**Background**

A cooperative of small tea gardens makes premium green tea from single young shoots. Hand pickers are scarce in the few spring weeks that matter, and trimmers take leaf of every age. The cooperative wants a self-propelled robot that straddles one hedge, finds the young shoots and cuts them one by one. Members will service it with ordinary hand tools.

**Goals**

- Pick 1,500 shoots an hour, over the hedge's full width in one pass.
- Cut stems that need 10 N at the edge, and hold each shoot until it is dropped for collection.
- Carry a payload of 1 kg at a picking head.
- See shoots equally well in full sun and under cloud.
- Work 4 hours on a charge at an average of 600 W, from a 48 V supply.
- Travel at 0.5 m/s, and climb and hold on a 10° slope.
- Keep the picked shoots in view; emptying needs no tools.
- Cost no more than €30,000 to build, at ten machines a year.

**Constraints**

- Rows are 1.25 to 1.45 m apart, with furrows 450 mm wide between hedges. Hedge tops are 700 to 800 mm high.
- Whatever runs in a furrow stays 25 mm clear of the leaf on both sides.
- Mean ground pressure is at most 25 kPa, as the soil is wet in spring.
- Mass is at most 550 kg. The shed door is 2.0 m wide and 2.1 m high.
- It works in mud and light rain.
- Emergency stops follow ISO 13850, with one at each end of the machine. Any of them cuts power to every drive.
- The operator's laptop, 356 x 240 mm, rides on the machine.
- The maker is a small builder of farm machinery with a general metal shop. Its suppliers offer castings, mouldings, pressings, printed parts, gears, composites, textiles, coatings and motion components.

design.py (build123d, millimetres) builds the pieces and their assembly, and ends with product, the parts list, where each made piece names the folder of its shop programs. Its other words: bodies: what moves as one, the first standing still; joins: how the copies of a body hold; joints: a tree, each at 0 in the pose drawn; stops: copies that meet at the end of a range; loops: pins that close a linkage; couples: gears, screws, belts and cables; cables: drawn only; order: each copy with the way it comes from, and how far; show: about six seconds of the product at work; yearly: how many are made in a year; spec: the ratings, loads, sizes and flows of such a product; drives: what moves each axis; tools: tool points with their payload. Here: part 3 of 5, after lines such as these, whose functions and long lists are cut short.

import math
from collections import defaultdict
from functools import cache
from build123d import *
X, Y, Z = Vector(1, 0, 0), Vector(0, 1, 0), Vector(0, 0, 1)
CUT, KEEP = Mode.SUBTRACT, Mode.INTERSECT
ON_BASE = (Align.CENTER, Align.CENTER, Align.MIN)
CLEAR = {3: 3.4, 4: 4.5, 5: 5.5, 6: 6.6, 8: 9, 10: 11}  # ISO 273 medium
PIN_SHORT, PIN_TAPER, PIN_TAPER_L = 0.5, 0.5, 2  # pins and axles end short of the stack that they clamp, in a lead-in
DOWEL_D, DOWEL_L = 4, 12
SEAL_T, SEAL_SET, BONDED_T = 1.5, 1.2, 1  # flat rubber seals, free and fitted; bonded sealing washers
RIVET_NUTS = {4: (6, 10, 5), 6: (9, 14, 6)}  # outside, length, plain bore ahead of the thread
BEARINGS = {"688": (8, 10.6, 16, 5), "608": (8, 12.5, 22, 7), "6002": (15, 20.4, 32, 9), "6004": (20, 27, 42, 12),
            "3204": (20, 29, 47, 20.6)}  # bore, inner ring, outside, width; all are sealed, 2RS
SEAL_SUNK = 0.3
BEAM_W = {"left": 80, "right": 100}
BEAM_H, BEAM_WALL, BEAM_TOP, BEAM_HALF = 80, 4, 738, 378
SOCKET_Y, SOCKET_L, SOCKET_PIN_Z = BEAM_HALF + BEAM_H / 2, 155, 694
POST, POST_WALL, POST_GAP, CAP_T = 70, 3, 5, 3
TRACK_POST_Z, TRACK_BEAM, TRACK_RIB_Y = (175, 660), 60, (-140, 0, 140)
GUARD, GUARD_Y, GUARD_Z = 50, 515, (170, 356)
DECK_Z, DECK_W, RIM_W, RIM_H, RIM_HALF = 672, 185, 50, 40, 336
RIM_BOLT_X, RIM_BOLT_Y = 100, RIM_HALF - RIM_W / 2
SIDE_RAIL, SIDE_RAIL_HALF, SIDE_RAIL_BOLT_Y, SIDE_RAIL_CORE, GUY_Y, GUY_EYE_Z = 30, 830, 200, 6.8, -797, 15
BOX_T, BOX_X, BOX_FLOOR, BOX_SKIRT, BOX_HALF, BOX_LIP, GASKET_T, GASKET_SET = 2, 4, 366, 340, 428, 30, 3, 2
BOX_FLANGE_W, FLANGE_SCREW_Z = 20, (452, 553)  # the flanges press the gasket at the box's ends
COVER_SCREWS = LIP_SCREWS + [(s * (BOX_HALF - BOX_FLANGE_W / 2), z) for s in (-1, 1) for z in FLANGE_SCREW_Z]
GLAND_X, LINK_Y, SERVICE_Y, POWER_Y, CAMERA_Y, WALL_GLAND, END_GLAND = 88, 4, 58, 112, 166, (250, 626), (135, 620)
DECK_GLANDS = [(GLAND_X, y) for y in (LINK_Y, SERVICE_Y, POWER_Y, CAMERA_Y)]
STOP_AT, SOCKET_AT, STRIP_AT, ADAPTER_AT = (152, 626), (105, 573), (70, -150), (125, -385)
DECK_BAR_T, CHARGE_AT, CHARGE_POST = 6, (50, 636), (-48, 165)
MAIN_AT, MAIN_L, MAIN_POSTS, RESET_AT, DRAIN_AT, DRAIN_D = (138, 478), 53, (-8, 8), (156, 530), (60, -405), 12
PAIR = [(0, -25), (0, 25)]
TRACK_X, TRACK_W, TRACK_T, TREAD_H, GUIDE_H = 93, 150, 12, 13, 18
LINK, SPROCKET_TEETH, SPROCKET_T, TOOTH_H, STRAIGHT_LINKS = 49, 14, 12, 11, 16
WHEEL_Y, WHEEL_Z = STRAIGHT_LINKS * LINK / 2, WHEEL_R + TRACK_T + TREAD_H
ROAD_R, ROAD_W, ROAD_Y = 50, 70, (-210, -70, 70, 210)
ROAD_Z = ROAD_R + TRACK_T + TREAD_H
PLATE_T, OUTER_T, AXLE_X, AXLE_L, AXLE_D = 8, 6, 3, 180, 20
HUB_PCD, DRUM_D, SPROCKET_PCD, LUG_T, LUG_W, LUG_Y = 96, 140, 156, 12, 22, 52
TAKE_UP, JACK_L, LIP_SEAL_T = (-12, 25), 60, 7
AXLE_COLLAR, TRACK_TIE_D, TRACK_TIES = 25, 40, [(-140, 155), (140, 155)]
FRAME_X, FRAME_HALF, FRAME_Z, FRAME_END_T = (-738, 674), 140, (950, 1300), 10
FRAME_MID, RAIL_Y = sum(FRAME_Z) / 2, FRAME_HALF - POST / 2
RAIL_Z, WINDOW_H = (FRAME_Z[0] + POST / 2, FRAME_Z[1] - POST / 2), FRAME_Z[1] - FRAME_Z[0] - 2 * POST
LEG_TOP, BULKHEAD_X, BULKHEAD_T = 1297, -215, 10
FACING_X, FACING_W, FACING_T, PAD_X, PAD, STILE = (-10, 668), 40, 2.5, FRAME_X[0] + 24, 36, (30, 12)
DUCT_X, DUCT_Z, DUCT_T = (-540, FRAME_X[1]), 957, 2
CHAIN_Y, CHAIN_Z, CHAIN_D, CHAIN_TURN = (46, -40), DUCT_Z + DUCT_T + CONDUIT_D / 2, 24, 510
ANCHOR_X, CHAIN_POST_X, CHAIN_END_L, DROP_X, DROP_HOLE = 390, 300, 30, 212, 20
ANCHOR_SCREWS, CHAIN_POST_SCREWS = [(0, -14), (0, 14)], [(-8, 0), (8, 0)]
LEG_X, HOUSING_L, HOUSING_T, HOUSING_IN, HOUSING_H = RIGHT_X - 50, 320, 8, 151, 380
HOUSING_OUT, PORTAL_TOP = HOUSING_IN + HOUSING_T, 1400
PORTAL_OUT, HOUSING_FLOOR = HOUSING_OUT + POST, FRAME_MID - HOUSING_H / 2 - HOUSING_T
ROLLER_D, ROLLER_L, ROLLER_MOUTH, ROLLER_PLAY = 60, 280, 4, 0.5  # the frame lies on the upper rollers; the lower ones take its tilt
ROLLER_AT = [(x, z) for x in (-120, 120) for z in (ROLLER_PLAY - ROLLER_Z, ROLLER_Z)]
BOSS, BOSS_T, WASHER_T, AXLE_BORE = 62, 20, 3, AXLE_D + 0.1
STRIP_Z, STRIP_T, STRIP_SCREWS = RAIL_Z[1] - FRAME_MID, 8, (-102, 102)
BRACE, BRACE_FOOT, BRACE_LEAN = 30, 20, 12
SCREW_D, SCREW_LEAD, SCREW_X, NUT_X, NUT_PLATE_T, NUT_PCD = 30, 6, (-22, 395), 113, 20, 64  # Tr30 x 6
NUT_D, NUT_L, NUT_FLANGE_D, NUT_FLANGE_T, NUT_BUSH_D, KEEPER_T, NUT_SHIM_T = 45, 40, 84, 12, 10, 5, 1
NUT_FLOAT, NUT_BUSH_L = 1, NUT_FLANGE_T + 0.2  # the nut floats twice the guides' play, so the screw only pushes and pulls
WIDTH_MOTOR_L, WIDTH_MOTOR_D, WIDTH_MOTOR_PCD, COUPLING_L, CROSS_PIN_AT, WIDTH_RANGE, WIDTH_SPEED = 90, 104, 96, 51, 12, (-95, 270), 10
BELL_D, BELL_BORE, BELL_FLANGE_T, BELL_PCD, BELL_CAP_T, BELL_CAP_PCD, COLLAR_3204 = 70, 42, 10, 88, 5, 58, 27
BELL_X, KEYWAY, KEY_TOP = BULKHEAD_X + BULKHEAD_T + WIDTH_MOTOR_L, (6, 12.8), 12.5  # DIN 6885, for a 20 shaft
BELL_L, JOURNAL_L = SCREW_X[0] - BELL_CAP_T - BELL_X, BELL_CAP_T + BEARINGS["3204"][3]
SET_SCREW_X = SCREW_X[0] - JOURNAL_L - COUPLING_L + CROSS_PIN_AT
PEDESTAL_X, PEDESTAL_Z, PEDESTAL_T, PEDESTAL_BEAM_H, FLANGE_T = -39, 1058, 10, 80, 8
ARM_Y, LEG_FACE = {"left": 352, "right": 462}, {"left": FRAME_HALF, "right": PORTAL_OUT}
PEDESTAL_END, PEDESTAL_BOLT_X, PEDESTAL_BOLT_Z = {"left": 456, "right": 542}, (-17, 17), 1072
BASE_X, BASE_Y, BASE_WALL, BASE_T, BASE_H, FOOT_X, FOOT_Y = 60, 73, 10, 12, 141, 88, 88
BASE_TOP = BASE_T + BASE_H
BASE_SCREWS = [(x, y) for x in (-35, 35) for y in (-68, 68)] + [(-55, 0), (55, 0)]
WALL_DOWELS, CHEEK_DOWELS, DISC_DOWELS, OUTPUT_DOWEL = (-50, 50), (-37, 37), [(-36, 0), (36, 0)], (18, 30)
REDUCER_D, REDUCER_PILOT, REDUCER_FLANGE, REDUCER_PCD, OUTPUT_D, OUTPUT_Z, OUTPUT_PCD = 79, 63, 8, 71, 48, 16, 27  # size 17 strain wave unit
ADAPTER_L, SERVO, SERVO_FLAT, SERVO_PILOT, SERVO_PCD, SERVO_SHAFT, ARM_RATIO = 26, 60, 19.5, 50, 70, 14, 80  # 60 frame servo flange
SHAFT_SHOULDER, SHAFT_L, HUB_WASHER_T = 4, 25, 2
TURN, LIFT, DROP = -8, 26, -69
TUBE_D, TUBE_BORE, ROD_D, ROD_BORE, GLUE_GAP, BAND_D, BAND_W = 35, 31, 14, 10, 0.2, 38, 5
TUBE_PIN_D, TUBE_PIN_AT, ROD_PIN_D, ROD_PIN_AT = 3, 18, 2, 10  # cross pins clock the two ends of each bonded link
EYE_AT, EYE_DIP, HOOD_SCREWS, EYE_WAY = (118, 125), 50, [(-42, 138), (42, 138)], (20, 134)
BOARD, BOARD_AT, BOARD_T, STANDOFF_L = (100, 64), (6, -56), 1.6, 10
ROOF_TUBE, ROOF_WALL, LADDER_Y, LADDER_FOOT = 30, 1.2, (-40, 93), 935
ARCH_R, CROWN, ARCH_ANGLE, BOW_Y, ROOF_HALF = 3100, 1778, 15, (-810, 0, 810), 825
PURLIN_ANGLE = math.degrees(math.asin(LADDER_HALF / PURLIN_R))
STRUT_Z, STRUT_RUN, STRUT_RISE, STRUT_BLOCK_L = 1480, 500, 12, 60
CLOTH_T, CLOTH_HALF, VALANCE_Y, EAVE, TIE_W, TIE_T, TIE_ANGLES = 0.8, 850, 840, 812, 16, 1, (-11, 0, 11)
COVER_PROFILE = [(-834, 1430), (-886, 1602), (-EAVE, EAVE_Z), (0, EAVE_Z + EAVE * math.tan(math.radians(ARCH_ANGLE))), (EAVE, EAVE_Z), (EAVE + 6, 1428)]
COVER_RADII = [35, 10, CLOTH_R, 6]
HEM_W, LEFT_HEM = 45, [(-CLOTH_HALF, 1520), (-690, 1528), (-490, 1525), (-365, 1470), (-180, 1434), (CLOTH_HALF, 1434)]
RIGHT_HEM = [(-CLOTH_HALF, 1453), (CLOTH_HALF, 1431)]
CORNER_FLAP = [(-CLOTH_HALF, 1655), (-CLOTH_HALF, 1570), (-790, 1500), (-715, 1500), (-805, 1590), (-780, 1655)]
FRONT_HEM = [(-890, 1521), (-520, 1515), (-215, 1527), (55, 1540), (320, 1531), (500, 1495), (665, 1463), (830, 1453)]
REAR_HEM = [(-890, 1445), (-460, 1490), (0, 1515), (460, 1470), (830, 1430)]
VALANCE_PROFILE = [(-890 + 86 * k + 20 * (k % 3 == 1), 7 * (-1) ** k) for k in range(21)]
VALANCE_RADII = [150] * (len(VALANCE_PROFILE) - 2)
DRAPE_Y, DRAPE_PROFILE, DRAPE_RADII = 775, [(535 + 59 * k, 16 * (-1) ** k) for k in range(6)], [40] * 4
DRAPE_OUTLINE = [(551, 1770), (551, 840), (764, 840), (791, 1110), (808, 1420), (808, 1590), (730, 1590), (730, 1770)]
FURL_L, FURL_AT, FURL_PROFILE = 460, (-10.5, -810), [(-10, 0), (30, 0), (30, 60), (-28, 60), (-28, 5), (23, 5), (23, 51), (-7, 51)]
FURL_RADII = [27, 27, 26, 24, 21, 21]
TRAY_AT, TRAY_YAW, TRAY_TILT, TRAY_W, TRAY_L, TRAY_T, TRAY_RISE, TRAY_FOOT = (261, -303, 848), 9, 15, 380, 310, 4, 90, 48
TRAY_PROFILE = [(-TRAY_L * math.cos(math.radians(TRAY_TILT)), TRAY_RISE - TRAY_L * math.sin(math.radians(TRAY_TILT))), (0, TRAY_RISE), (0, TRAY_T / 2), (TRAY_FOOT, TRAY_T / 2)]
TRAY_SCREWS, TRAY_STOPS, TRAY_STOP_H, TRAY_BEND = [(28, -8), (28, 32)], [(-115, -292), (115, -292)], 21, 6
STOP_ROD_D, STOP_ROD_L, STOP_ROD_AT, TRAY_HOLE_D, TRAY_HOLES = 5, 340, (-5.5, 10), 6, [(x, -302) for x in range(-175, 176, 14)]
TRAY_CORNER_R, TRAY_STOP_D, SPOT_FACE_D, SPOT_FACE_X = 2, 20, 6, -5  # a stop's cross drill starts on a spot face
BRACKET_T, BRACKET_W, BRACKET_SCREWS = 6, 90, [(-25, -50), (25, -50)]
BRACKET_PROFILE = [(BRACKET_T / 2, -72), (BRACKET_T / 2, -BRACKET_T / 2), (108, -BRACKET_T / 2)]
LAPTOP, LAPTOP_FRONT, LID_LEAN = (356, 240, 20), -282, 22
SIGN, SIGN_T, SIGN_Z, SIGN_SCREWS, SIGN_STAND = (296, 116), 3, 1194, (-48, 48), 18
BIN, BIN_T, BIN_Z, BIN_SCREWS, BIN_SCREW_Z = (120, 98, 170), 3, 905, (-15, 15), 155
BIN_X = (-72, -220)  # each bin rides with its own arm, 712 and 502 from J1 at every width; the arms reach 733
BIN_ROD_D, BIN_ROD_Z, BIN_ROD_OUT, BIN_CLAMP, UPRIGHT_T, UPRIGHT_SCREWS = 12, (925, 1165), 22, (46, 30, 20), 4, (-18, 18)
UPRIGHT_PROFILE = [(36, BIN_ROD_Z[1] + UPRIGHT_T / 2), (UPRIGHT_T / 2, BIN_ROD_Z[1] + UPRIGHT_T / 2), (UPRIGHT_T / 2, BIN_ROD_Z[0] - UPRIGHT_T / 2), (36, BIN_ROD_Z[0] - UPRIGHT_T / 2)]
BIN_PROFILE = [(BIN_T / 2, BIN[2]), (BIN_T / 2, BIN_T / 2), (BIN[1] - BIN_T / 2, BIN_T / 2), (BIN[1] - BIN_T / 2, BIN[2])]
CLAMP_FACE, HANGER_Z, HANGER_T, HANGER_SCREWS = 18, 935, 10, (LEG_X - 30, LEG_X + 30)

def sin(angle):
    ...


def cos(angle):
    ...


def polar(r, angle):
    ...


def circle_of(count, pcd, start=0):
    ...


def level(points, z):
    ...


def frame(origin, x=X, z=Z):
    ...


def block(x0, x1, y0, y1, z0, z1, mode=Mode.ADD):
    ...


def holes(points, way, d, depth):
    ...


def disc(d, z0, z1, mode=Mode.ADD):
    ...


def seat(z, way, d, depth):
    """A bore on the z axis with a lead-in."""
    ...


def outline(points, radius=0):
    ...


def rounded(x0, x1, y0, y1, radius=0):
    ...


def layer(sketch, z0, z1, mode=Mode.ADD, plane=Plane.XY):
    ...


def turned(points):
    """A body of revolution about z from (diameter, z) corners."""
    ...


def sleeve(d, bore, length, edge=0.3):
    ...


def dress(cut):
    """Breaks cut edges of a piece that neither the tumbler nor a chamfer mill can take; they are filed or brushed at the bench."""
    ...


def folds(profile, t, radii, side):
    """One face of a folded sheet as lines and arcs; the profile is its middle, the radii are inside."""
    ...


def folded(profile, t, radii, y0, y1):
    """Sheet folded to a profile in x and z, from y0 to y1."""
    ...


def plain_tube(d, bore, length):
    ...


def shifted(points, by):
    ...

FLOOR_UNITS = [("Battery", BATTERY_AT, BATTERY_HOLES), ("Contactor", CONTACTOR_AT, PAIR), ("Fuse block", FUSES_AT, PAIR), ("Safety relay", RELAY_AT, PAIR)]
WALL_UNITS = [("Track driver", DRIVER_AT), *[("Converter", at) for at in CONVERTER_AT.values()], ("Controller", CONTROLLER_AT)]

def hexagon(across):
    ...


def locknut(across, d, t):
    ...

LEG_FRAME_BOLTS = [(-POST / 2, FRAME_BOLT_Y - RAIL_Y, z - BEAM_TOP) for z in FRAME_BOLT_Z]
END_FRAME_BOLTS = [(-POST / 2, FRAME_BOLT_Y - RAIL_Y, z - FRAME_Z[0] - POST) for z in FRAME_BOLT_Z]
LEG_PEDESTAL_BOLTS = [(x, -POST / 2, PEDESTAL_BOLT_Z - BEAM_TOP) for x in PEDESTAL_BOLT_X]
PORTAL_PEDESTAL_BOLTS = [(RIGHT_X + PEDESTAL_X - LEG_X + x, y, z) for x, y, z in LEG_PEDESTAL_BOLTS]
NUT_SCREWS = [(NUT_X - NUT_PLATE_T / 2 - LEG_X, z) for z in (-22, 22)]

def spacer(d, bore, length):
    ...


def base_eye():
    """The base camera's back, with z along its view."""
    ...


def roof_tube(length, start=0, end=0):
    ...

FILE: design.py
def make_roof_strut():
    return roof_tube(STRUT_RUN / cos(STRUT_RISE), STRUT_RISE, STRUT_RISE)


def make_strut_block():
    return roof_tube(STRUT_BLOCK_L, end=-PURLIN_ANGLE)


def make_roof_bow():
    h, r = ROOF_TUBE / 2, ARCH_R - ROOF_TUBE / 2
    start = Plane(origin=(-r * sin(ARCH_ANGLE), 0, r * cos(ARCH_ANGLE) - r), x_dir=Y, z_dir=(cos(ARCH_ANGLE), 0, sin(ARCH_ANGLE)))
    with BuildSketch() as section:
        add(rounded(-h, h, -h, h, 2 * ROOF_WALL))
        add(rounded(ROOF_WALL - h, h - ROOF_WALL, ROOF_WALL - h, h - ROOF_WALL, ROOF_WALL), mode=CUT)
    with BuildPart() as part:
        revolve(start * section.sketch, Axis((0, 0, -r), Y), 2 * ARCH_ANGLE)
    return part.part


def make_cover_tie():
    h = ROOF_TUBE / 2
    with BuildPart() as part:
        layer(rounded(-h - TIE_T, h + TIE_T, -h - TIE_T, h + TIE_T, 2 * ROOF_WALL + TIE_T), -TIE_W / 2, TIE_W / 2)
        layer(rounded(-h, h, -h, h, 2 * ROOF_WALL), -TIE_W / 2, TIE_W / 2, CUT)
    return part.part


def skirt(side):
    """The outside of a side skirt, with x along the row and y up the cloth from the floor's level."""
    low, high = (Vector(x, 0, z) for x, z in COVER_PROFILE[::-side][:2])
    up = (high - low).normalized()
    out = Y.cross(up) * side
    return Plane(origin=low - up * low.Z + out * CLOTH_T / 2, x_dir=Y * side, z_dir=out)


def make_roof_cover():
    with BuildPart() as part:
        folded(COVER_PROFILE, CLOTH_T, COVER_RADII, -CLOTH_HALF, CLOTH_HALF)
        for side, hem in ((-1, LEFT_HEM), (1, RIGHT_HEM)):
            below = [(side * y, z) for y, z in hem + [(CLOTH_HALF, 1400), (-CLOTH_HALF, 1400)]]
            layer(outline(below), -5, 5, CUT, skirt(side))
    return part.part


def side_hem(side, hem):
    with BuildPart() as part:
        layer(outline([(side * y, z) for y, z in hem + shifted(hem, (0, HEM_W))[::-1]]), 0, CLOTH_T)
    return part.part


def make_left_hem():
    return side_hem(-1, LEFT_HEM)


def make_right_hem():
    return side_hem(1, RIGHT_HEM)


def make_corner_flap():
    with BuildPart() as part:
        layer(outline(CORNER_FLAP), 0, CLOTH_T)
    return part.part


def under_cover():
    edges = folds(COVER_PROFILE, CLOTH_T, COVER_RADII, -1)
    a, b = edges[0] @ 0, edges[-1] @ 1
    corners = [b, Vector(b.X, 600), Vector(a.X, 600), a]
    return Face(Wire(edges + [Edge.make_line(p, q) for p, q in zip(corners, corners[1:])]))


def valance(hem, height):
    with BuildSketch() as cloth:
        with BuildLine():
            lower, upper = Spline(*hem), Spline(*shifted(hem, (0, height)))
            Line(lower @ 0, upper @ 0)
            Line(lower @ 1, upper @ 1)
        make_face()
    with BuildPart() as part:
        folded(VALANCE_PROFILE, CLOTH_T, VALANCE_RADII, 1400, CROWN + 10)
        layer(cloth.sketch, -20, 20, KEEP)
        layer(under_cover(), -20, 20, KEEP)
    return part.part


def make_front_valance():
    return valance(FRONT_HEM, 400)


def make_front_hem():
    return valance(FRONT_HEM, HEM_W)


def make_rear_valance():
    return valance(REAR_HEM, 400)


def make_drape():
    with BuildPart() as part:
        folded(DRAPE_PROFILE, CLOTH_T, DRAPE_RADII, 700, CROWN)
        layer(outline(DRAPE_OUTLINE), -30, 30, KEEP)
        layer(under_cover(), -30, 30, KEEP)
    return part.part


def make_furled_curtain():
    with BuildPart() as part:
        folded(FURL_PROFILE, CLOTH_T, FURL_RADII, -FURL_L / 2, FURL_L / 2)
    return part.part


# ---------------------------------------------------------------- laptop, name plate and bins

TRAY_TOP = Plane(origin=(-TRAY_T / 2 * sin(TRAY_TILT), 0, TRAY_RISE + TRAY_T / 2 * cos(TRAY_TILT)), x_dir=-Y, z_dir=(-sin(TRAY_TILT), 0, cos(TRAY_TILT)))
TRAY_PLACE = Pos(TRAY_AT) * Rot(0, 0, 90 + TRAY_YAW)


def make_laptop_tray():
    with BuildPart() as part:
        folded(TRAY_PROFILE, TRAY_T, [TRAY_BEND] * 2, -TRAY_W / 2, TRAY_W / 2)
        fillet(part.edges().group_by(SortBy.LENGTH)[0], TRAY_CORNER_R)
        across = part.edges().filter_by(Axis.Y).sort_by(Axis.X)
        dress(across[:2] + across[-2:])  # each runs on round the corners and along the sides
        holes(level(TRAY_SCREWS, 0), Z, CLEAR[6], TRAY_T)
        holes([TRAY_TOP.from_local_coords((x, y, 0)) for x, y in TRAY_STOPS], -TRAY_TOP.z_dir, 4, TRAY_T)
        holes([TRAY_TOP.from_local_coords((x, y, 0)) for x, y in TRAY_HOLES], -TRAY_TOP.z_dir, TRAY_HOLE_D, TRAY_T)
    return part.part


TRAY_BOLTS = [(TRAY_PLACE * Pos(x, y, 0)).position for x, y in TRAY_SCREWS]
BRACKET_PLACE = frame((LEG_X, -PORTAL_OUT, TRAY_AT[2]), -Y)


def make_tray_bracket():
    with BuildPart() as part:
        folded(BRACKET_PROFILE, BRACKET_T, [BRACKET_T], -BRACKET_W / 2, BRACKET_W / 2)
        holes([(0, y, z) for y, z in BRACKET_SCREWS], X, CLEAR[6], BRACKET_T)
        holes([(BRACKET_PLACE.inverse() * Pos(p)).position for p in TRAY_BOLTS], -Z, 6, BRACKET_T)
    return part.part


def make_tray_stop():
    with BuildPart() as part:
        sleeve(TRAY_STOP_D, CLEAR[4], TRAY_STOP_H)
        holes([(SPOT_FACE_X, *STOP_ROD_AT)], -X, SPOT_FACE_D, TRAY_STOP_D)
        holes([(SPOT_FACE_X, *STOP_ROD_AT)], X, STOP_ROD_D + 0.1, TRAY_STOP_D)
    return part.part


def make_stop_rod():
    with BuildPart() as part:
        disc(STOP_ROD_D, 0, STOP_ROD_L)
    return part.part


def make_laptop_base():
    w, d, h = LAPTOP
    with BuildPart() as part:
        layer(rounded(-w / 2, w / 2, 0, d, 6), 0, h)
        block(-165, 165, 98, 208, h - 1.5, h, CUT)
        with Locations((0, 153, h - 1.5)):
            with GridLocations(18, 18, 18, 6):
                Box(15, 15, 1.5, align=ON_BASE)
        block(-75, 35, 14, 84, h - 0.5, h, CUT)
    return part.part


def make_laptop_lid():
    w = LAPTOP[0]
    with BuildPart() as part:
        layer(rounded(-w / 2, w / 2, 0, 238, 6), -7, 0)
        block(-172, 172, 32, 226, -1, 0, CUT)
    return part.part


def make_laptop_screen():
    with BuildPart() as part:
        block(-172, 172, 32, 226, -1, -0.2)
    return part.part


def make_laptop_strap():
    def loop(grow):
        w, h = LAPTOP[0] / 2 + grow, TRAY_W / 2 + grow
        return outline([(h, -TRAY_T - grow), (h, grow), (w, LAPTOP[2] + grow), (-w, LAPTOP[2] + grow), (-h, grow), (-h, -TRAY_T - grow)])

    with BuildPart() as part:
        layer(loop(1.5), 0, 14, plane=Plane.XZ)
        layer(loop(0), 0, 14, CUT, Plane.XZ)
    return part.part


def make_name_plate():
    with BuildPart() as part:
        layer(rounded(-SIGN[0] / 2, SIGN[0] / 2, -SIGN[1] / 2, SIGN[1] / 2, 2), 0, SIGN_T)
        holes([(0, z, 0) for z in SIGN_SCREWS] + [(x * (SIGN[0] / 2 - 12), -8, 0) for x in (-1, 1)], Z, CLEAR[6], SIGN_T)
    return part.part


def make_sign_spacer():
    return spacer(14, CLEAR[6], SIGN_STAND)


def make_bin_upright():
    with BuildPart() as part:
        folded(UPRIGHT_PROFILE, UPRIGHT_T, [UPRIGHT_T] * 2, -20, 20)
        holes([(0, 0, RAIL_Z[0] + z) for z in UPRIGHT_SCREWS], X, CLEAR[6], UPRIGHT_T)
        holes([(BIN_ROD_OUT, 0, z) for z in (BIN_ROD_Z[0] - UPRIGHT_T, BIN_ROD_Z[1])], Z, CLEAR[6], UPRIGHT_T)
    return part.part


def make_bin_rod():
    length = BIN_ROD_Z[1] - BIN_ROD_Z[0]
    with BuildPart() as part:
        disc(BIN_ROD_D, 0, length)
        holes([(0, 0, 0)], Z, 6, 14)
        holes([(0, 0, length)], -Z, 6, 14)
    return part.part


def make_bin_clamp():  # sets the bin's height on its rod
    w, d, h = BIN_CLAMP
    with BuildPart() as part:
        layer(rounded(-w / 2, w / 2, -CLAMP_FACE, d - CLAMP_FACE, 2), 0, h)
        seat(h, -Z, BIN_ROD_D + 0.2, h)
        holes([(-w / 2, 0, h / 2)], X, 4, w / 2)
        holes([(x, -CLAMP_FACE, h / 2) for x in BIN_SCREWS], Y, 4, 12)
    return part.part


def make_bin_hanger():
    x, end, top = BIN_X[1], HANGER_SCREWS[1] + 15, BIN_Z + BIN_SCREW_Z
    with BuildPart() as part:
        layer(outline([(x - 25, HANGER_Z - 20), (end, HANGER_Z - 20), (end, HANGER_Z + 20), (x + 25, HANGER_Z + 20), (x + 25, top + 12), (x - 25, top + 12)], 6), 0, HANGER_T)
        holes([(at, HANGER_Z, 0) for at in HANGER_SCREWS], Z, CLEAR[6], HANGER_T)
        holes([(x + dx, top, 0) for dx in BIN_SCREWS], Z, 4, HANGER_T)
    return part.part


def make_bin_shell():
    with BuildPart() as part:
        folded(BIN_PROFILE, BIN_T, [6, 6], -BIN[0] / 2, BIN[0] / 2)
        holes([(0, y, BIN_SCREW_Z) for y in BIN_SCREWS], X, CLEAR[4], BIN_T)
    return part.part


def make_bin_side():
    with BuildSketch() as sketch:
        add(rounded(0, BIN[1], 0, BIN[2]))
        fillet(sketch.vertices().group_by(Axis.Y)[0], 6 + BIN_T)
    with BuildPart() as part:
        layer(sketch.sketch, 0, BIN_T)
    return part.part


# ---------------------------------------------------------------- standard parts

SCREW_HEADS = {"Cap screw": {3: 5.5, 4: 7, 5: 8.5, 6: 10, 8: 13, 10: 16}, "Button screw": {3: 5.7, 4: 7.6, 5: 9.5, 6: 10.5, 8: 14},
               "Sunk screw": {4: 8.96, 5: 11.2, 6: 13.44}, "Tapping screw": {2.9: 5.5, 4.2: 8}, "Thumb screw": {4: 16}, "Hex bolt": {8: 13}, "Set screw": {5: 5}}
STANDARDS = {"Cap screw": "ISO4762", "Button screw": "ISO7380", "Sunk screw": "ISO10642", "Tapping screw": "TAPPING", "Hex bolt": "ISO4017", "Set screw": "ISO4026"}
NUTS = {3: (5.5, 2.4, 4), 8: (13, 6.8, 9.2), 10: (16, 8.4, 11.4)}  # across flats, height, height with a nylon insert
WASHERS, BONDED = {5: (10, 5.3, 1), 8: (16, 8.4, 1.6), 10: (20, 10.5, 2)}, {4: (9, 4.5, BONDED_T), 6: (11, 6.7, BONDED_T), 8: (14, 8.7, BONDED_T)}


@cache
def make_screw(kind, d, length):
    head = SCREW_HEADS[kind][d]
    crown = {"Cap screw": [(d, 0), (head, 0), (head, 0.9 * d), (head - 0.2 * d, d), (0, d)],
             "Button screw": [(d, 0), (head, 0), (head, 0.1 * d), (0.85 * head, 0.3 * d), (0.5 * head, 0.55 * d), (0, 0.55 * d)],
             "Tapping screw": [(d, 0), (head, 0), (head, 0.45 * d), (0.65 * head, 0.82 * d), (0, 0.82 * d)],
             "Hex bolt": [(d, 0), (d, 0.66 * d), (0, 0.66 * d)],
             "Thumb screw": [(d, 0), (head - 1, 0), (head, 0.5), (head, 3), (head - 1, 3.5), (0, 3.5)],
             "Set screw": [(d, 0), (0, 0)],
             "Sunk screw": [(d, (d - head) / 2), (head, 0), (0, 0)]}[kind]
    with BuildPart() as part:
        turned([(0, -length), (d - 1, -length), (d, 0.5 - length), *crown])
        if kind == "Hex bolt":
            layer(hexagon(head), 0, crown[-1][1])
        elif kind != "Thumb screw":
            layer(hexagon(0.62 * d), crown[-1][1] - 0.4 * d, crown[-1][1], CUT)
    return part.part


def make_nut(d):
    return locknut(NUTS[d][0], d, NUTS[d][1])


def make_stop_nut(d):
    across, height, overall = NUTS[d]
    with BuildPart() as part:
        layer(hexagon(across), 0, height)
        turned([(d, height), (0.94 * across, height), (0.8 * across, overall), (d, overall)])
        disc(d, 0, height, CUT)
    return part.part


def make_rivet_nut(d):
    outside, length, plain = RIVET_NUTS[d]
    with BuildPart() as part:
        turned([(d + 1, 0), (outside, 0), (outside, -length), (d, -length), (d, -plain), (d + 1, -plain)])
    return part.part


def make_inner_ring(size):
    bore, ring, _, width = BEARINGS[size]
    return plain_tube(ring, bore, width)


def make_outer_ring(size):  # with the balls, and the seals, which lie below the rings' faces
    _, ring, outside, width = BEARINGS[size]
    with BuildPart() as part:
        disc(outside, 0, width)
        disc(ring + 0.1, 0, width, CUT)
        for z in (0, width - SEAL_SUNK):
            disc((ring + outside) / 2, z, z + SEAL_SUNK, CUT)
    return part.part


def make_washer(d):
    return plain_tube(*WASHERS[d])


def make_sealing_washer(d):
    return plain_tube(*BONDED[d])


def spring_pin(d, length):
    with BuildPart() as part:
        sleeve(d, 0.6 * d, length, 0.1 * d)
    return part.part


def make_cross_pin():
    return spring_pin(6, 36)


def make_tube_pin():
    return spring_pin(TUBE_PIN_D, TUBE_D)


def make_rod_pin():
    return spring_pin(ROD_PIN_D, ROD_D)


def make_dowel():
    with BuildPart() as part:
        sleeve(DOWEL_D, 0, DOWEL_L, 0.4)
    return part.part

def make_standoff():
    return plain_tube(4.2, 3, STANDOFF_L)


# ---------------------------------------------------------------- where each copy sits, and the order of assembly

PLACES, WHERE, BODIES = defaultdict(list), {}, defaultdict(list, frame=[])
JOINS, JOINTS, LOOPS, COUPLES, DRIVES, TOOLS, STOPS, ORDER = [], [], [], [], [], [], [], []
SCREWS, ARMS, UNITS = {}, {}, {}


def copy(piece, at, body):
    PLACES[piece].append(at)
    name = f"{piece}-{len(PLACES[piece])}"
    WHERE[name] = at
    BODIES[body].append(name)
    return name


def point(at, p=(0, 0, 0)):
    return [round(v, 3) for v in (at * Pos(p)).position]


def heading(at, way):
    return [round(v, 6) for v in (at * Pos(way)).position - at.position]


def put(names, at=None, way=None, travel=100):
    """A step of the order: the copies come in from that way, as seen in the frame at."""
    step = {"put": [names] if isinstance(names, str) else list(names)}
    return step if at is None else {**step, "from": heading(at, way), "travel": travel}


def group(name, steps):
    ORDER.append({"group": name, "steps": steps})
    return "@" + name


def join(how, piece, *others):
    JOINS.extend([piece, other, how] for other in others)


def reach_in(step, at, aside):
    """The step, for pieces that first come in from the side."""
    return {"put": step["put"], "path": [[v * step["travel"] for v in step["from"]], heading(at, aside)]} if aside else step


def screws(kind, d, length, at, points, way, body, aside=None):
    """Screws whose heads bear at the points and whose shanks point that way; gives the step that drives them."""
    # machine screws in tapped metal are set with medium threadlocker, which has no join of its own
    piece = f"{kind} {'ST' if kind == 'Tapping screw' else 'M'}{d}x{length}"
    SCREWS[piece] = (kind, d, length)
    return reach_in(put([copy(piece, at * Location(Plane(origin=p, z_dir=-way)), body) for p in points], at, -way, length + 8), at, aside)


def nuts(piece, at, points, way, body, aside=None, travel=25):
    return reach_in(put([copy(piece, at * Location(Plane(origin=p, z_dir=way)), body) for p in points], at, way, travel), at, aside)


def hinge(name, on, moves, at, **more):
    JOINTS.append({"name": name, "type": "hinge", "on": on, "moves": moves, "at": point(at), "axis": heading(at, Z), **more})


def bearing(size, at, shaft_body, housing, housing_body):
    rings = [copy(f"Bearing {size} inner", at, shaft_body), copy(f"Bearing {size} outer", at, housing_body)]
    join("press", rings[1], housing)
    return rings


def washered(washer, t, kind, d, length, at, points, way, body):
    """The two steps of screws with a washer under each head."""
    return [nuts(washer, at, points, -way, body), screws(kind, d, length, at, [Vector(p) - way * t for p in points], way, body)]


def entry(piece, family, at, wall, body, aside=None, travel=25):
    """A fitting through a wall, on its seal, with its locknut behind."""
    return [put(copy(f"{family} seal", at, body), at, Z, 20), put(copy(piece, at * Pos(0, 0, SEAL_SET), body), at, Z, 60),
            nuts(f"{family} nut", at, [(0, 0, -wall)], -Z, body, aside, travel)]


def rivet_nuts(d, tube, at, points, body):
    step = nuts(f"Rivet nut M{d}", at, points, Z, body)
    join("crimp", tube, *step["put"])
    return step


def dowels(holder, at, points, way, body):
    """Dowels that are pressed half way into a face, and stand out that way."""
    step = nuts("Dowel", at, [Vector(p) - way * DOWEL_L / 2 for p in points], way, body, travel=DOWEL_L)
    join("press", holder, *step["put"])
    return step


def sleeves(piece, tube, points, way, body):
    """Sleeves that are welded across a hollow section."""
    step = nuts(piece, WHERE[tube], points, way, body, travel=80)
    join("weld", tube, *step["put"])
    return step


def track_wheel(name, piece, at, body):
    """A roller or idler on two bearings behind lip seals, on a fixed axle; at is its middle."""
    width, land = BEARINGS["6004"][3], ROAD_W / 2 - LIP_SEAL_T
    wheel, axle = copy(piece, at * Pos(0, 0, -ROAD_W / 2), name), copy("Track axle", at, body)
    inner, outer = (bearing("6004", at * Pos(0, 0, z), body, wheel, name) for z in (-land, land - width))
    join("press", axle, inner[0], outer[0])
    hinge(name, body, name, at)
    spacers, seals = ([nuts(ring, at, [(0, 0, s * land)], Z * s, its_body, travel=80) for s in (-1, 1)] for ring, its_body in (("Axle spacer", body), ("Lip seal", name)))
    join("press", wheel, *[step["put"][0] for step in seals])
    return wheel, group(name, [put(wheel), put(inner, at, -Z, 30), put(axle, at, Z, 150), put(outer, at, Z, 80), *spacers, *seals])


def running_frame(side, at, body):
    """The welded frame of one running unit; gives its steps and its side beam."""
    w, across = BEAM_W[side], frame((0, 0, 0), Y, X)
    beam = copy(f"Side beam {side}", at * frame((-w / 2, -BEAM_HALF, BEAM_TOP - BEAM_H / 2), X, Y), body)
    sockets = [copy(f"Socket {side}", at * Pos(-w / 2, s * SOCKET_Y, BEAM_TOP - SOCKET_L), body) for s in (-1, 1)]
    posts = [copy(f"Track post {side}", at * Pos(-w / 2, s * (SOCKET_Y + POST_GAP - BEAM_WALL), TRACK_POST_Z[0]), body) for s in (-1, 1)]
    plate = copy("Track plate", at * Pos(-POST_GAP, 0, 0) * across, body)
    guards = [copy("Guard socket", at * Pos(-POST_GAP - GUARD / 2, s * GUARD_Y, GUARD_Z[0]), body) for s in (-1, 1)]
    lug = copy("Tension lug", at * frame((AXLE_X, LUG_Y - WHEEL_Y - LUG_T, WHEEL_Z), X, Y), body)
    ties = [copy("Rim tie", at * frame((0, s * RIM_BOLT_Y, DECK_Z + RIM_H / 2), Y * s, X), body) for s in (-1, 1)]
    rail = copy("Rim rail", at * frame((DECK_W - RIM_W / 2, -RIM_BOLT_Y, DECK_Z + RIM_H / 2), X, Y), body)
    join("weld", beam, *sockets, *ties)  # MAG fillets throughout
    stays = nuts("Track tie", at, [(AXLE_X, y, z) for y, z in TRACK_TIES], X, body)
    join("weld", plate, *posts, *guards, lug, *stays["put"])
    join("weld", rail, *ties)
    spine = copy("Track beam", at * frame((-POST_GAP - TRACK_BEAM / 2, BEAM_WALL + POST / 2 - SOCKET_Y - POST_GAP, TRACK_POST_Z[0] + TRACK_BEAM / 2), X, Y), body)
    ribs = [copy("Track rib", at * frame((-POST_GAP, y - OUTER_T / 2, TRACK_POST_Z[0]), -X, Y), body) for y in TRACK_RIB_Y]
    join("weld", spine, plate, *posts, *ribs)
    join("weld", plate, *ribs)
    for socket_, post in zip(sockets, posts):
        join("weld", socket_, post)
    return beam, [put(beam), put(sockets, at, Z, 200), put(posts, at, -Z, 100), put(plate, at, X), put(spine, at, -X, 150), put(ribs, at, -X),
                  put(guards, at, -X), put(lug, at, X), stays,
                  put(ties, at, X), put(rail, at, X), *[sleeves("Rim sleeve", tie, [(0, -RIM_H / 2, RIM_BOLT_X)], Y, body) for tie in ties]]


def battery_box(side, at, body):
    shell = copy("Battery box", at, body)
    end = copy("Box end", at * frame((0, BOX_HALF + BOX_T, 0), X, -Y), body)
    face = at * frame((0, -BOX_HALF, 0), X, -Y)
    panel = copy("Box panel", face, body)
    bars = [copy("Deck bar", at * Pos(0, y, DECK_Z - BOX_T - DECK_BAR_T), body) for y in (-RIM_BOLT_Y, RIM_BOLT_Y)]
    flanges = [copy("Box flange", at * frame((DECK_W - 2 * BOX_T, y, 0), Y, X), body) for y in (-BOX_HALF, BOX_HALF - BOX_FLANGE_W)]
    join("weld", shell, end, panel, *bars)
    join("weld", panel, flanges[0])  # along its height; beads seal its short ends to the lips
    join("weld", end, flanges[1])
    steps = [put(shell), put(bars[0], at, -Y, 150), put(bars[1], at, Y, 150), put(end, at, Y), put(panel, at, -Y), put(flanges, at, X)]
    for x, y in DECK_GLANDS:
        steps += entry("Conduit gland" if y == POWER_Y or side == "left" and y != CAMERA_Y else "Cable gland", "Gland", at * Pos(x, y, DECK_Z), BOX_T, body, X * DECK_W, BOX_LIP + 5)
    steps += entry("Conduit gland", "Gland", at * frame((END_GLAND[0], BOX_HALF + BOX_T, END_GLAND[1]), X, Y), BOX_T, body, (X + Y) * DECK_W)
    steps += entry("Cable gland", "Gland", at * frame((BOX_X, *WALL_GLAND), Y, -X), BOX_T, body, Y * 40 - Z * DECK_W)
    steps += entry("Stop button", "Panel", face * Pos(*STOP_AT, BOX_T), BOX_T, body, (X - Y) * DECK_W, 45)
    steps += entry("Network socket", "Panel", face * Pos(*SOCKET_AT, BOX_T), BOX_T, body, X * DECK_W, 32)
    steps += entry("Charge socket", "Panel", at * frame((CHARGE_AT[0], BOX_HALF + BOX_T, CHARGE_AT[1]), X, Y), BOX_T, body, X * DECK_W + Y * 60, 32)
    steps += entry("Reset button", "Panel", face * Pos(*RESET_AT, BOX_T), BOX_T, body, X * DECK_W, 32)
    steps += entry("Main switch", "Gland", face * Pos(*MAIN_AT, BOX_T), BOX_T, body, X * DECK_W, MAIN_L + 3)
    steps += entry("Drain plug", "Drain", at * frame((*DRAIN_AT, BOX_FLOOR), X, -Z), BOX_T, body, X * DECK_W - Y * 60, 15)  # past the flange
    for piece, spot in WALL_UNITS:
        steps += [put(copy(piece, at * frame((BOX_X + BOX_T, *spot), Y, X), body), at, X, 220),
                  *washered("Sealing washer M6", BONDED_T, "Button screw", 6, 12, at, [(BOX_X, y, z) for y, z in shifted(PAIR, spot)], X, body)]
    for piece, spot, points in FLOOR_UNITS:
        unit = copy(piece, at * Pos(*spot, BOX_FLOOR + BOX_T), body)
        steps += [put(unit, at, X, 220), *washered("Sealing washer M6", BONDED_T, "Button screw", 6, 12, at, level(shifted(points, spot), BOX_FLOOR), Z, body)]
    return shell, group(f"{side} battery box", steps)


def jack_screw(name, at, body):
    """A tension screw with its lock nut; at is the idler's axle, with z toward the lug."""
    return group(name, [put(screws("Hex bolt", 8, JACK_L, at, [(0, 0, AXLE_COLLAR / 2 + JACK_L)], -Z, body)["put"]), nuts("Nut M8", at, [(0, 0, LUG_Y + NUTS[8][1])], -Z, body, travel=JACK_L)])


def running_gear(side, at, body):
    """Track, battery box and side rail on a running frame."""
    def axis(x, y, z):
        return at * frame((x, y, z), Y, X)

    UNITS[side] = at
    hub, drive = axis(AXLE_X, WHEEL_Y, WHEEL_Z), f"{side} track"
    motor = [copy("Track motor", hub, body), copy("Track drum", hub, drive)]
    sprocket = copy("Sprocket", axis(TRACK_X - SPROCKET_T / 2, WHEEL_Y, WHEEL_Z), drive)
    JOINTS.append({"name": drive, "type": "hinge", "on": body, "moves": drive, "at": point(hub), "axis": [1, 0, 0]})
    DRIVES.append({"joint": drive, "by": motor, "rated": 120, "peak": 250, "speed": 300, "brake": True})
    idler, idler_set = track_wheel(f"{side} idler", "Idler", axis(TRACK_X, -WHEEL_Y, WHEEL_Z), body)
    rollers = [track_wheel(f"{side} road roller {k + 1}", "Road roller", axis(TRACK_X, y, ROAD_Z), body) for k, y in enumerate(ROAD_Y)]
    track = copy("Track", axis(TRACK_X, 0, WHEEL_Z), body)
    for name, wheel in [(f"{side} idler", idler)] + [(f"{side} road roller {k + 1}", roller) for k, (roller, _) in enumerate(rollers)]:
        COUPLES.append({"follows": name, "drive": drive, "between": [wheel, sprocket], "belt": track})
    outside = AXLE_X + AXLE_L
    guard = copy("Track guard", axis(outside, 0, 0), body)
    lug = copy("Tension lug", at * frame((outside, LUG_Y - WHEEL_Y - LUG_T, WHEEL_Z), -X, Y), body)
    join("weld", guard, lug)
    guard_set = group(f"{side} track guard", [put(guard), put(lug, at, -X)])
    shell, box = battery_box(side, at, body)
    axles, under = [(y, ROAD_Z) for y in ROAD_Y], DECK_Z - BOX_T - DECK_BAR_T
    jacks = [Vector(x, -WHEEL_Y, WHEEL_Z) for x in (AXLE_X + 12, outside - 12)]
    rail_z, rail_y = DECK_Z + RIM_H / 2, (-SIDE_RAIL_BOLT_Y, SIDE_RAIL_BOLT_Y)
    guy = at * Pos(DECK_W + SIDE_RAIL / 2, GUY_Y * heading(at, Y)[1], rail_z + SIDE_RAIL / 2)
    rail = copy("Side rail", at * frame((DECK_W + SIDE_RAIL / 2, -SIDE_RAIL_HALF, rail_z), X, Y), body)
    ends = {s: copy("Rail cap", at * frame((DECK_W + SIDE_RAIL / 2, s * SIDE_RAIL_HALF, rail_z), X, Y * s), body) for s in (-1, 1)}
    join("press", rail, *ends.values())
    steps = [{"put": [box], "path": [heading(at, Z * -45), heading(at, X * 300)]},
             screws("Button screw", 8, 60, at, [(RIM_BOLT_X, y, DECK_Z + RIM_H) for y in (-RIM_BOLT_Y, RIM_BOLT_Y)], -Z, body),
             *[nuts(piece, at, [(RIM_BOLT_X, y, z) for y in (-RIM_BOLT_Y, RIM_BOLT_Y)], -Z, body, X * DECK_W, BOX_LIP - 3)
               for piece, z in (("Sealing washer M8", under), ("Stop nut M8", under - BONDED_T))],
             put(copy("Cover gasket", axis(DECK_W - BOX_T, 0, 0), body), at, X), put(copy("Box cover", axis(DECK_W - BOX_T + GASKET_SET, 0, 0), body), at, X),
             *washered("Sealing washer M4", BONDED_T, "Tapping screw", 4.2, 13, at, [(DECK_W + GASKET_SET, y, z) for y, z in COVER_SCREWS], -X, body),
             put(motor, at, X, 200),
             screws("Cap screw", 10, 25, at, [(-POST_GAP, WHEEL_Y + y, WHEEL_Z + z) for y, z in circle_of(4, HUB_PCD, 45)], X, body),
             put(sprocket, at, X),
             screws("Cap screw", 8, 20, WHERE[sprocket], level(circle_of(6, SPROCKET_PCD), SPROCKET_T), -Z, drive),
             *[put(wheel_set, at, X, 200) for wheel_set in [idler_set] + [r[1] for r in rollers]],
             screws("Cap screw", 10, 25, at, [(-POST_GAP, y, z) for y, z in axles], X, body),
             *washered("Washer M10", WASHERS[10][2], "Cap screw", 10, 25, at, [(-POST_GAP, -WHEEL_Y, WHEEL_Z)], X, body),
             {"put": [track], "in_place": "wound"},  # an endless track, levered on from the side over the slackened idler
             put(guard_set, at, X),
             screws("Cap screw", 10, 25, at, [(outside + OUTER_T, y, z) for y, z in axles + TRACK_TIES], -X, body),
             *washered("Washer M10", WASHERS[10][2], "Cap screw", 10, 25, at, [(outside + OUTER_T, -WHEEL_Y, WHEEL_Z)], -X, body),
             *[put(jack_screw(f"{side} tensioner {k + 1}", at * frame(p, X, Y), body), at, Y, 50) for k, p in enumerate(jacks)],
             put(rail, at, X),
             *[put(copy("Slot nut", at * frame((DECK_W, y, rail_z), Z, X), body), at, Y if y > 0 else -Y, SIDE_RAIL_HALF) for y in rail_y],
             screws("Button screw", 6, 10, at, [(DECK_W - POST_WALL, y, rail_z) for y in rail_y], X, body, X * -60),
             put(copy("Slot nut", guy * Rot(0, 180, 0), body), Location(), -Y, 60), put(copy("Eye bolt", guy, body), at, Z, 20),
             *[put(end, at, Y * s, 20) for s, end in ends.items()]]
    return shell, steps


def pedestal(side, at, body):
    """The stand of one arm; gives its steps and the arm's place."""
    foot = at * Pos(PEDESTAL_X, ARM_Y[side], PEDESTAL_Z) * Rot(0, 0, 180)
    face, middle = LEG_FACE[side], PEDESTAL_Z - PEDESTAL_T - PEDESTAL_BEAM_H / 2
    beam = copy(f"Pedestal beam {side}", at * frame((PEDESTAL_X, face + FLANGE_T, middle), X, Y), body)
    post = copy("Pedestal post", at * Pos(PEDESTAL_X, SOCKET_Y, TRACK_POST_Z[1]), body)
    flange = copy("Pedestal flange", at * frame((PEDESTAL_X, face + FLANGE_T, 0), X, -Y), body)
    nose = copy("Pedestal cap", at * frame((PEDESTAL_X, PEDESTAL_END[side], middle), X, Y), body)
    plate = copy("Pedestal plate", foot * Pos(0, 0, -PEDESTAL_T), body)
    gusset = copy("Gusset", foot * frame((POST / 2, -14, -PEDESTAL_T), X, -Y), body)
    join("weld", beam, post, flange, nose, plate, gusset)
    join("weld", plate, gusset)
    nut = nuts("Nut M8", at, [(PEDESTAL_X + POST / 2 - POST_WALL, SOCKET_Y, SOCKET_PIN_Z)], -X, body, Z * -60, 15)
    join("weld", post, *nut["put"])
    stand = group(f"{side} pedestal", [put(beam), put(nose, at, Y), put(post, at, -Z), nut, put(flange, at, -Y), put(plate, at, Z), put(gusset, foot, X)])
    bolts = [(PEDESTAL_X + x, PEDESTAL_BOLT_Z) for x in PEDESTAL_BOLT_X]
    steps = [{"put": [stand], "path": [heading(at, Z * 85), heading(at, Y * 400)]},
             screws("Cap screw", 8, 16, at, [(0, SOCKET_Y, SOCKET_PIN_Z)], -X, body),
             screws("Cap screw", 8, 90, at, [(x, face + FLANGE_T, z) for x, z in bolts], -Y, body)]
    if side == "left":
        steps.append(nuts("Stop nut M8", at, [(x, face - POST, z) for x, z in bolts], -Y, body, X * 300, 60))
    return foot, steps


def fixed_leg(at, beam):
    posts = [copy("Leg post", at * Pos(PEDESTAL_X, s * RAIL_Y, BEAM_TOP) * Rot(0, 0, 90 - 90 * s), "frame") for s in (-1, 1)]
    caps = [copy("Leg cap", at * Pos(PEDESTAL_X, s * RAIL_Y, LEG_TOP), "frame") for s in (-1, 1)]
    ties = [copy("Frame tie", at * frame((PEDESTAL_X, POST - FRAME_HALF, z), X, Y), "frame") for z in RAIL_Z]
    pads = [copy("Ladder pad", at * frame((PEDESTAL_X + POST / 2, -y, 0), Y, X), "frame") for y in LADDER_Y]
    for post, top in zip(posts, caps):
        join("weld", post, beam, top, *ties)
    join("weld", pads[0], *ties)
    join("weld", pads[1], posts[0])
    return [put(posts, at, Z), *[sleeves("Frame sleeve", post, LEG_FRAME_BOLTS, X, "frame") for post in posts],
            *[sleeves("Post sleeve", post, LEG_PEDESTAL_BOLTS, Y, "frame") for post in posts], put(caps, at, Z), put(ties, at, X), put(pads, at, X)]


def cross_frame():
    world = Location()
    rails = {(s, z): copy("Cross rail", frame((FRAME_X[0], s * RAIL_Y, z), Y * s, X), "frame") for s in (-1, 1) for z in RAIL_Z}
    posts = {s: copy("End post", Pos(FRAME_X[0] + POST / 2, s * RAIL_Y, FRAME_Z[0] + POST) * Rot(0, 0, 90 - 90 * s), "frame") for s in (-1, 1)}
    stiles = {s: copy("End stile", frame((FRAME_X[1] - STILE[1], s * (FRAME_HALF - STILE[0] / 2), FRAME_MID), Y, X), "frame") for s in (-1, 1)}
    ties = {z: copy("Frame tie", frame((FRAME_X[0] + POST / 2, POST - FRAME_HALF, z), X, Y), "frame") for z in RAIL_Z}
    end, bulkhead = copy("End plate", frame((FRAME_X[1], 0, 0), Y, X), "frame"), copy("Bulkhead", frame((BULKHEAD_X, 0, FRAME_MID), Y, X), "frame")
    tray, faces = copy("Cable tray", Pos(0, 0, DUCT_Z), "frame"), []
    low, high = RAIL_Z
    for (s, z), rail in rails.items():
        plates = [copy(piece, frame((x, s * FRAME_HALF, z), X, Y * s), "frame") for piece, x in (("Rail facing", 0), ("Corner pad", PAD_X))]
        join("weld", rail, posts[s], stiles[s], ties[z], end, bulkhead, *plates)
        faces.append(put(plates, world, Y * s))
    join("weld", tray, rails[-1, low], rails[1, low])
    join("weld", end, *stiles.values())
    return group("cross frame", [put([rails[-1, low], rails[1, low]]), put([ties[low], tray], world, Z), put([*posts.values(), *stiles.values(), bulkhead], world, Z),
                                 put([rails[-1, high], rails[1, high]], world, Z), put(ties[high], world, Z), put(end, world, X), *faces,
                                 *[sleeves("Frame sleeve", post, END_FRAME_BOLTS, X, "frame") for post in posts.values()]])


def sliding_leg(beam):
    """The portal and housing that are welded onto the right running frame."""
    world, middle = Location(), Pos(LEG_X, 0, FRAME_MID)
    posts = [copy("Portal post front", Pos(LEG_X, -HOUSING_OUT - POST / 2, BEAM_TOP), "leg"), copy("Portal post rear", Pos(LEG_X, HOUSING_OUT + POST / 2, BEAM_TOP), "leg")]
    caps = [copy("Portal cap", Pos(LEG_X, s * (HOUSING_OUT + POST / 2), PORTAL_TOP), "leg") for s in (-1, 1)]
    top = copy("Portal beam", frame((LEG_X, -HOUSING_OUT, PORTAL_TOP + CAP_T - BEAM_H / 2), X, Y), "leg")
    sides = [copy("Housing side", middle * frame((0, y, 0), X, -Y), "leg") for y in (-HOUSING_IN, HOUSING_OUT)]
    lids = [copy("Housing floor", Pos(LEG_X, 0, HOUSING_FLOOR), "leg"), copy("Housing lid", middle * Pos(0, 0, HOUSING_H / 2), "leg")]
    bosses = [[copy("Roller boss", middle * frame((x, s * HOUSING_OUT, z), X, Y * s), "leg") for x, z in ROLLER_AT] for s in (-1, 1)]
    braces = [copy("Leg brace", frame((LEG_X + 25, s * BRACE_FOOT, BEAM_TOP), (0, s * cos(BRACE_LEAN), -sin(BRACE_LEAN)), (0, s * sin(BRACE_LEAN), cos(BRACE_LEAN))), "leg") for s in (-1, 1)]
    for post, lid, wall, its_bosses in zip(posts, caps, sides, bosses):
        join("weld", post, beam, lid, top, wall)
        join("weld", wall, *lids, *its_bosses)
    for brace in braces:
        join("weld", brace, beam, lids[0])
    housing = group("housing", [put(lids[0]), put(sides, world, Z), put(lids[1], world, Z), put(bosses[0], world, -Y), put(bosses[1], world, Y)])
    return [put(braces, world, Z), put(housing, world, Z), put(posts[0], world, -Y), put(posts[1], world, Y),
            sleeves("Post sleeve", posts[1], PORTAL_PEDESTAL_BOLTS, Y, "leg"), put(caps, world, Z), put(top, world, Z)]


def wear_strips():
    middle, steps = Pos(LEG_X, 0, FRAME_MID), []
    for s in (-1, 1):
        steps += [put([copy("Wear strip", middle * frame((0, s * HOUSING_IN, z), X, Y * -s), "leg") for z in (-STRIP_Z, STRIP_Z)], middle, X, 400),
                  screws("Button screw", 4, 14, middle, [(x, s * HOUSING_OUT, z) for x in STRIP_SCREWS for z in (-STRIP_Z, STRIP_Z)], Y * -s, "leg")]
    return steps + [reach_in(put(copy("Floor grommet", Pos(DROP_X, CHAIN_Y[1], HOUSING_FLOOR), "leg"), middle, Z, 30), middle, X * -200)]


def width_drive():
    """Motor, bearing bell, screw and floating nut, built on the bench."""
    def along(x):
        return frame((x, 0, FRAME_MID), Y, X)

    world, turning, nut_at = Location(), "width screw", along(NUT_X)
    plate, nut = copy("Nut plate", along(NUT_X - NUT_PLATE_T), "leg"), copy("Lead nut", nut_at, "leg")
    screw, coupling = copy("Lead screw", along(SCREW_X[0]), turning), copy("Coupling", along(SCREW_X[0] - JOURNAL_L - COUPLING_L), turning)
    seat_ = along(BULKHEAD_X + BULKHEAD_T)
    motor = [copy("Width motor", seat_, "frame"), copy("Width motor shaft", seat_, turning)]
    bell, lid = copy("Bearing bell", along(BELL_X), "frame"), copy("Bell cap", along(BELL_X + BELL_L), "frame")
    rings = bearing("3204", along(SCREW_X[0] - JOURNAL_L), turning, bell, "frame")
    pin, washer = copy("Cross pin", Pos(SCREW_X[0] - JOURNAL_L - CROSS_PIN_AT, 0, FRAME_MID - 18), turning), copy("End washer", along(SCREW_X[1]), turning)
    join("press", coupling, pin)
    hinge(turning, "frame", turning, seat_)
    COUPLES.append({"follows": turning, "drive": "width", "ratio": -360 / SCREW_LEAD, "between": [screw, nut], "unit": True})
    DRIVES.append({"joint": "width", "by": motor, "rated": 2000, "peak": 4000, "speed": WIDTH_SPEED})
    STOPS.extend([{"joint": "width", "at": WIDTH_RANGE[0], "between": [nut, lid]}, {"joint": "width", "at": WIDTH_RANGE[1], "between": [nut, washer]}])
    around = circle_of(4, NUT_PCD, 45)
    return group("width drive", [
        put([screw, nut]), put(plate, world, -X, 200), nuts("Nut bush", nut_at, level(around, 0), Z, "leg", travel=300),
        put(copy("Nut keeper", along(NUT_X + NUT_BUSH_L), "leg"), world, X, 300), screws("Cap screw", 6, 30, nut_at, level(around, NUT_BUSH_L + KEEPER_T), -Z, "leg"),
        put(washer, world, X, 20), screws("Button screw", 8, 16, along(SCREW_X[1]), [(0, 0, WASHER_T)], -Z, turning),
        put(lid, world, -X, 60), put(rings, world, -X, 60), put(coupling, world, -X, 40), put(pin, world, Z, 45), put(bell, world, -X),
        *[screws("Sunk screw", 4, 16, along(SCREW_X[0]), [(x, y, 0)], -Z, "frame", Vector(x, y) * 4) for x, y in circle_of(4, BELL_CAP_PCD)], put(motor, world, -X, 60),
        *[screws("Cap screw", 6, 20, along(BELL_X), [(x, y, BELL_FLANGE_T)], -Z, "frame", Vector(x, y) * 3) for x, y in circle_of(4, BELL_PCD, 45)],
        {**screws("Set screw", 5, 6, along(SET_SCREW_X), [(KEY_TOP + 6, 0, 0)], -X, turning), "travel": 160}])


def width_slide(unit):
    """Drive, energy chain and rollers between the cross frame and the sliding unit."""
    world, middle, width, steps = Location(), Pos(LEG_X, 0, FRAME_MID), BEARINGS["3204"][3], []
    JOINTS.append({"name": "width", "type": "slide", "on": "frame", "moves": "leg", "at": point(middle), "axis": [1, 0, 0], "range": list(WIDTH_RANGE)})
    for k, (x, z) in enumerate(ROLLER_AT):
        name, at, land = f"slide roller {k + 1}", middle * frame((x, 0, z), X, Y), ROLLER_L / 2 - ROLLER_MOUTH
        roller = copy("Slide roller", at * Pos(0, 0, -ROLLER_L / 2), name)
        rings = [bearing("3204", at * Pos(0, 0, y), "leg", roller, name) for y in (-land, land - width)]
        axle = copy("Slide axle", at * Pos(0, 0, PIN_SHORT - HOUSING_OUT - BOSS_T), "leg")
        hinge(name, "leg", name, at)
        if z > 0:
            COUPLES.append({"follows": name, "drive": "width", "between": [roller, "Cross rail-2"], "friction": True})
        roller_set = group(name, [put(roller), put(rings[0], at, -Z, 30), put(rings[1], at, Z, 30), *[nuts("Roller spacer", at, [(0, 0, s * land)], Z * s, "leg") for s in (-1, 1)]])
        steps += [{"put": [roller_set], "path": [[x, 0, 0], [0, -330, 0]]}, put(axle, world, -Y, 380)]
    for s in (-1, 1):
        ends = [(x, s * (HOUSING_OUT + BOSS_T), z) for x, z in ROLLER_AT]
        steps += [put([copy("End washer", middle * frame(p, X, Y * s), "leg") for p in ends], world, Y * s, 20),
                  screws("Button screw", 8, 16, middle, [(x, y + s * WASHER_T, z) for x, y, z in ends], Y * -s, "leg")]
    anchor, post = Pos(ANCHOR_X, CHAIN_Y[0], CHAIN_Z), Pos(CHAIN_POST_X, CHAIN_Y[1], CHAIN_Z)
    shims = [reach_in(put(copy("Nut shim", middle * frame((NUT_SCREWS[0][0], s * HOUSING_IN, 0), X, Y * -s), "leg"), world, -X, 50), world, Y * s * 100) for s in (-1, 1)]
    return [put(width_drive(), world, -Y, 320), screws("Cap screw", 8, 20, frame((BULKHEAD_X, 0, FRAME_MID), Y, X), level(circle_of(4, WIDTH_MOTOR_PCD, 45), 0), Z, "frame"),
            put(copy("Chain anchor", anchor, "frame"), world, Z, 400), screws("Tapping screw", 4.2, 13, anchor, level(ANCHOR_SCREWS, DUCT_Z - CHAIN_Z), Z, "frame"),
            put(unit, world, X, 750), *shims, *[screws("Cap screw", 8, 25, middle, [(x, s * HOUSING_OUT, z) for x, z in NUT_SCREWS], Y * -s, "leg") for s in (-1, 1)],
            {"put": [copy("Chain post", post, "leg")], "path": [[200, 0, 0], [0, 0, 400]]},
            screws("Tapping screw", 4.2, 19, post, level(CHAIN_POST_SCREWS, HOUSING_FLOOR - CHAIN_Z), Z, "leg"), *steps]


def servo_drive(joint, motor_piece, at, angle, fixed, moving, speed):
    """Servo, adapter and strain wave unit; at is the reducer's flange, with z toward its output, which stands at that angle."""
    rotor, face = f"{joint} rotor", at * Pos(0, 0, -REDUCER_FLANGE - ADAPTER_L)
    reducer = [copy("Reducer", at, fixed), copy("Flexspline", at * Rot(0, 0, angle), moving)]
    adapter, motor = copy("Motor adapter", face, fixed), [copy(motor_piece, face, fixed), copy(f"{motor_piece} shaft", face, rotor)]
    cam, end = copy("Wave generator", face, rotor), SHAFT_L + PIN_SHORT
    axis = next(j["axis"] for j in JOINTS if j["name"] == joint)
    JOINTS.append({"name": rotor, "type": "hinge", "on": fixed, "moves": rotor, "at": point(at), "axis": axis})
    COUPLES.append({"follows": rotor, "drive": joint, "ratio": -ARM_RATIO, "between": [cam, reducer[1]], "unit": True})
    DRIVES.append({"joint": joint, "by": motor, "rated": 29, "peak": 56, "speed": speed, "brake": True})
    # the wave generator is keyed and screwed to its motor first, and goes in with it through the adapter
    motor_set = group(f"{joint} motor", [put(motor), put(cam, at, Z, 30), *washered("Hub washer", HUB_WASHER_T, "Button screw", 5, 12, face, [(0, 0, end)], -Z, rotor)])
    return [put(reducer, at, -Z, 40), dowels(reducer[1], WHERE[reducer[1]], [(*polar(*OUTPUT_DOWEL), OUTPUT_Z)], Z, moving),
            put(adapter, at, -Z, 30), screws("Cap screw", 4, 45, face, level(circle_of(4, REDUCER_PCD), 0), Z, fixed),
            put(motor_set, at, -Z, 45), screws("Cap screw", 4, 16, face, level(circle_of(4, SERVO_PCD, 45), -8), Z, fixed)]


def arm_base(name, at, body):
    """The cube with J1's drive and the searching camera."""
    top = copy("Base top", at * Pos(0, 0, BASE_TOP), body)
    drive = servo_drive(f"{name} J1", "Base motor", at * Pos(0, 0, BASE_TOP) * Rot(0, 0, -90), TURN + 90, body, f"{name} turret", 180)
    sides = [copy("Base side", at * frame((0, y, 0), X, -Y), body) for y in (BASE_WALL - BASE_Y, BASE_Y)]
    back = copy("Base back", at * frame((BASE_WALL - BASE_X, 0, 0), -Y, -X), body)
    front, hood = copy("Base front", at * frame((BASE_X - BASE_WALL, 0, 0), Y, X), body), copy("Camera hood", at, body)
    eye = at * Location(base_eye())
    front_set = group(f"{name} base camera", [
        put(hood), put(copy("Base camera", eye, body), eye, Z, 50), screws("Button screw", 3, 8, eye, [(x, 0, -4) for x in (-22.5, 22.5)], Z, body),
        put(front, at, -X), screws("Tapping screw", 4.2, 19, at, [(BASE_X - BASE_WALL, y, z) for y, z in HOOD_SCREWS], X, body)])
    walls = [group(f"{name} base side {k + 1}", [put(side), *[dowels(side, WHERE[side], [(x, z, BASE_WALL / 2) for x in WALL_DOWELS], out, body) for z, out in ((BASE_T, -Y), (BASE_TOP, Y))]])
             for k, side in enumerate(sides)]
    return group(f"{name} base", [
        put(top), *drive, *[put(wall, at, -Z, 150) for wall in walls], put(back, at, -X), put(front_set, at, X),
        screws("Sunk screw", 4, 20, at, level(BASE_SCREWS, BASE_TOP + BASE_T), -Z, body),
        put(copy("Base plate", at, body), at, -Z), screws("Sunk screw", 4, 20, at, level(BASE_SCREWS, 0), Z, body)])
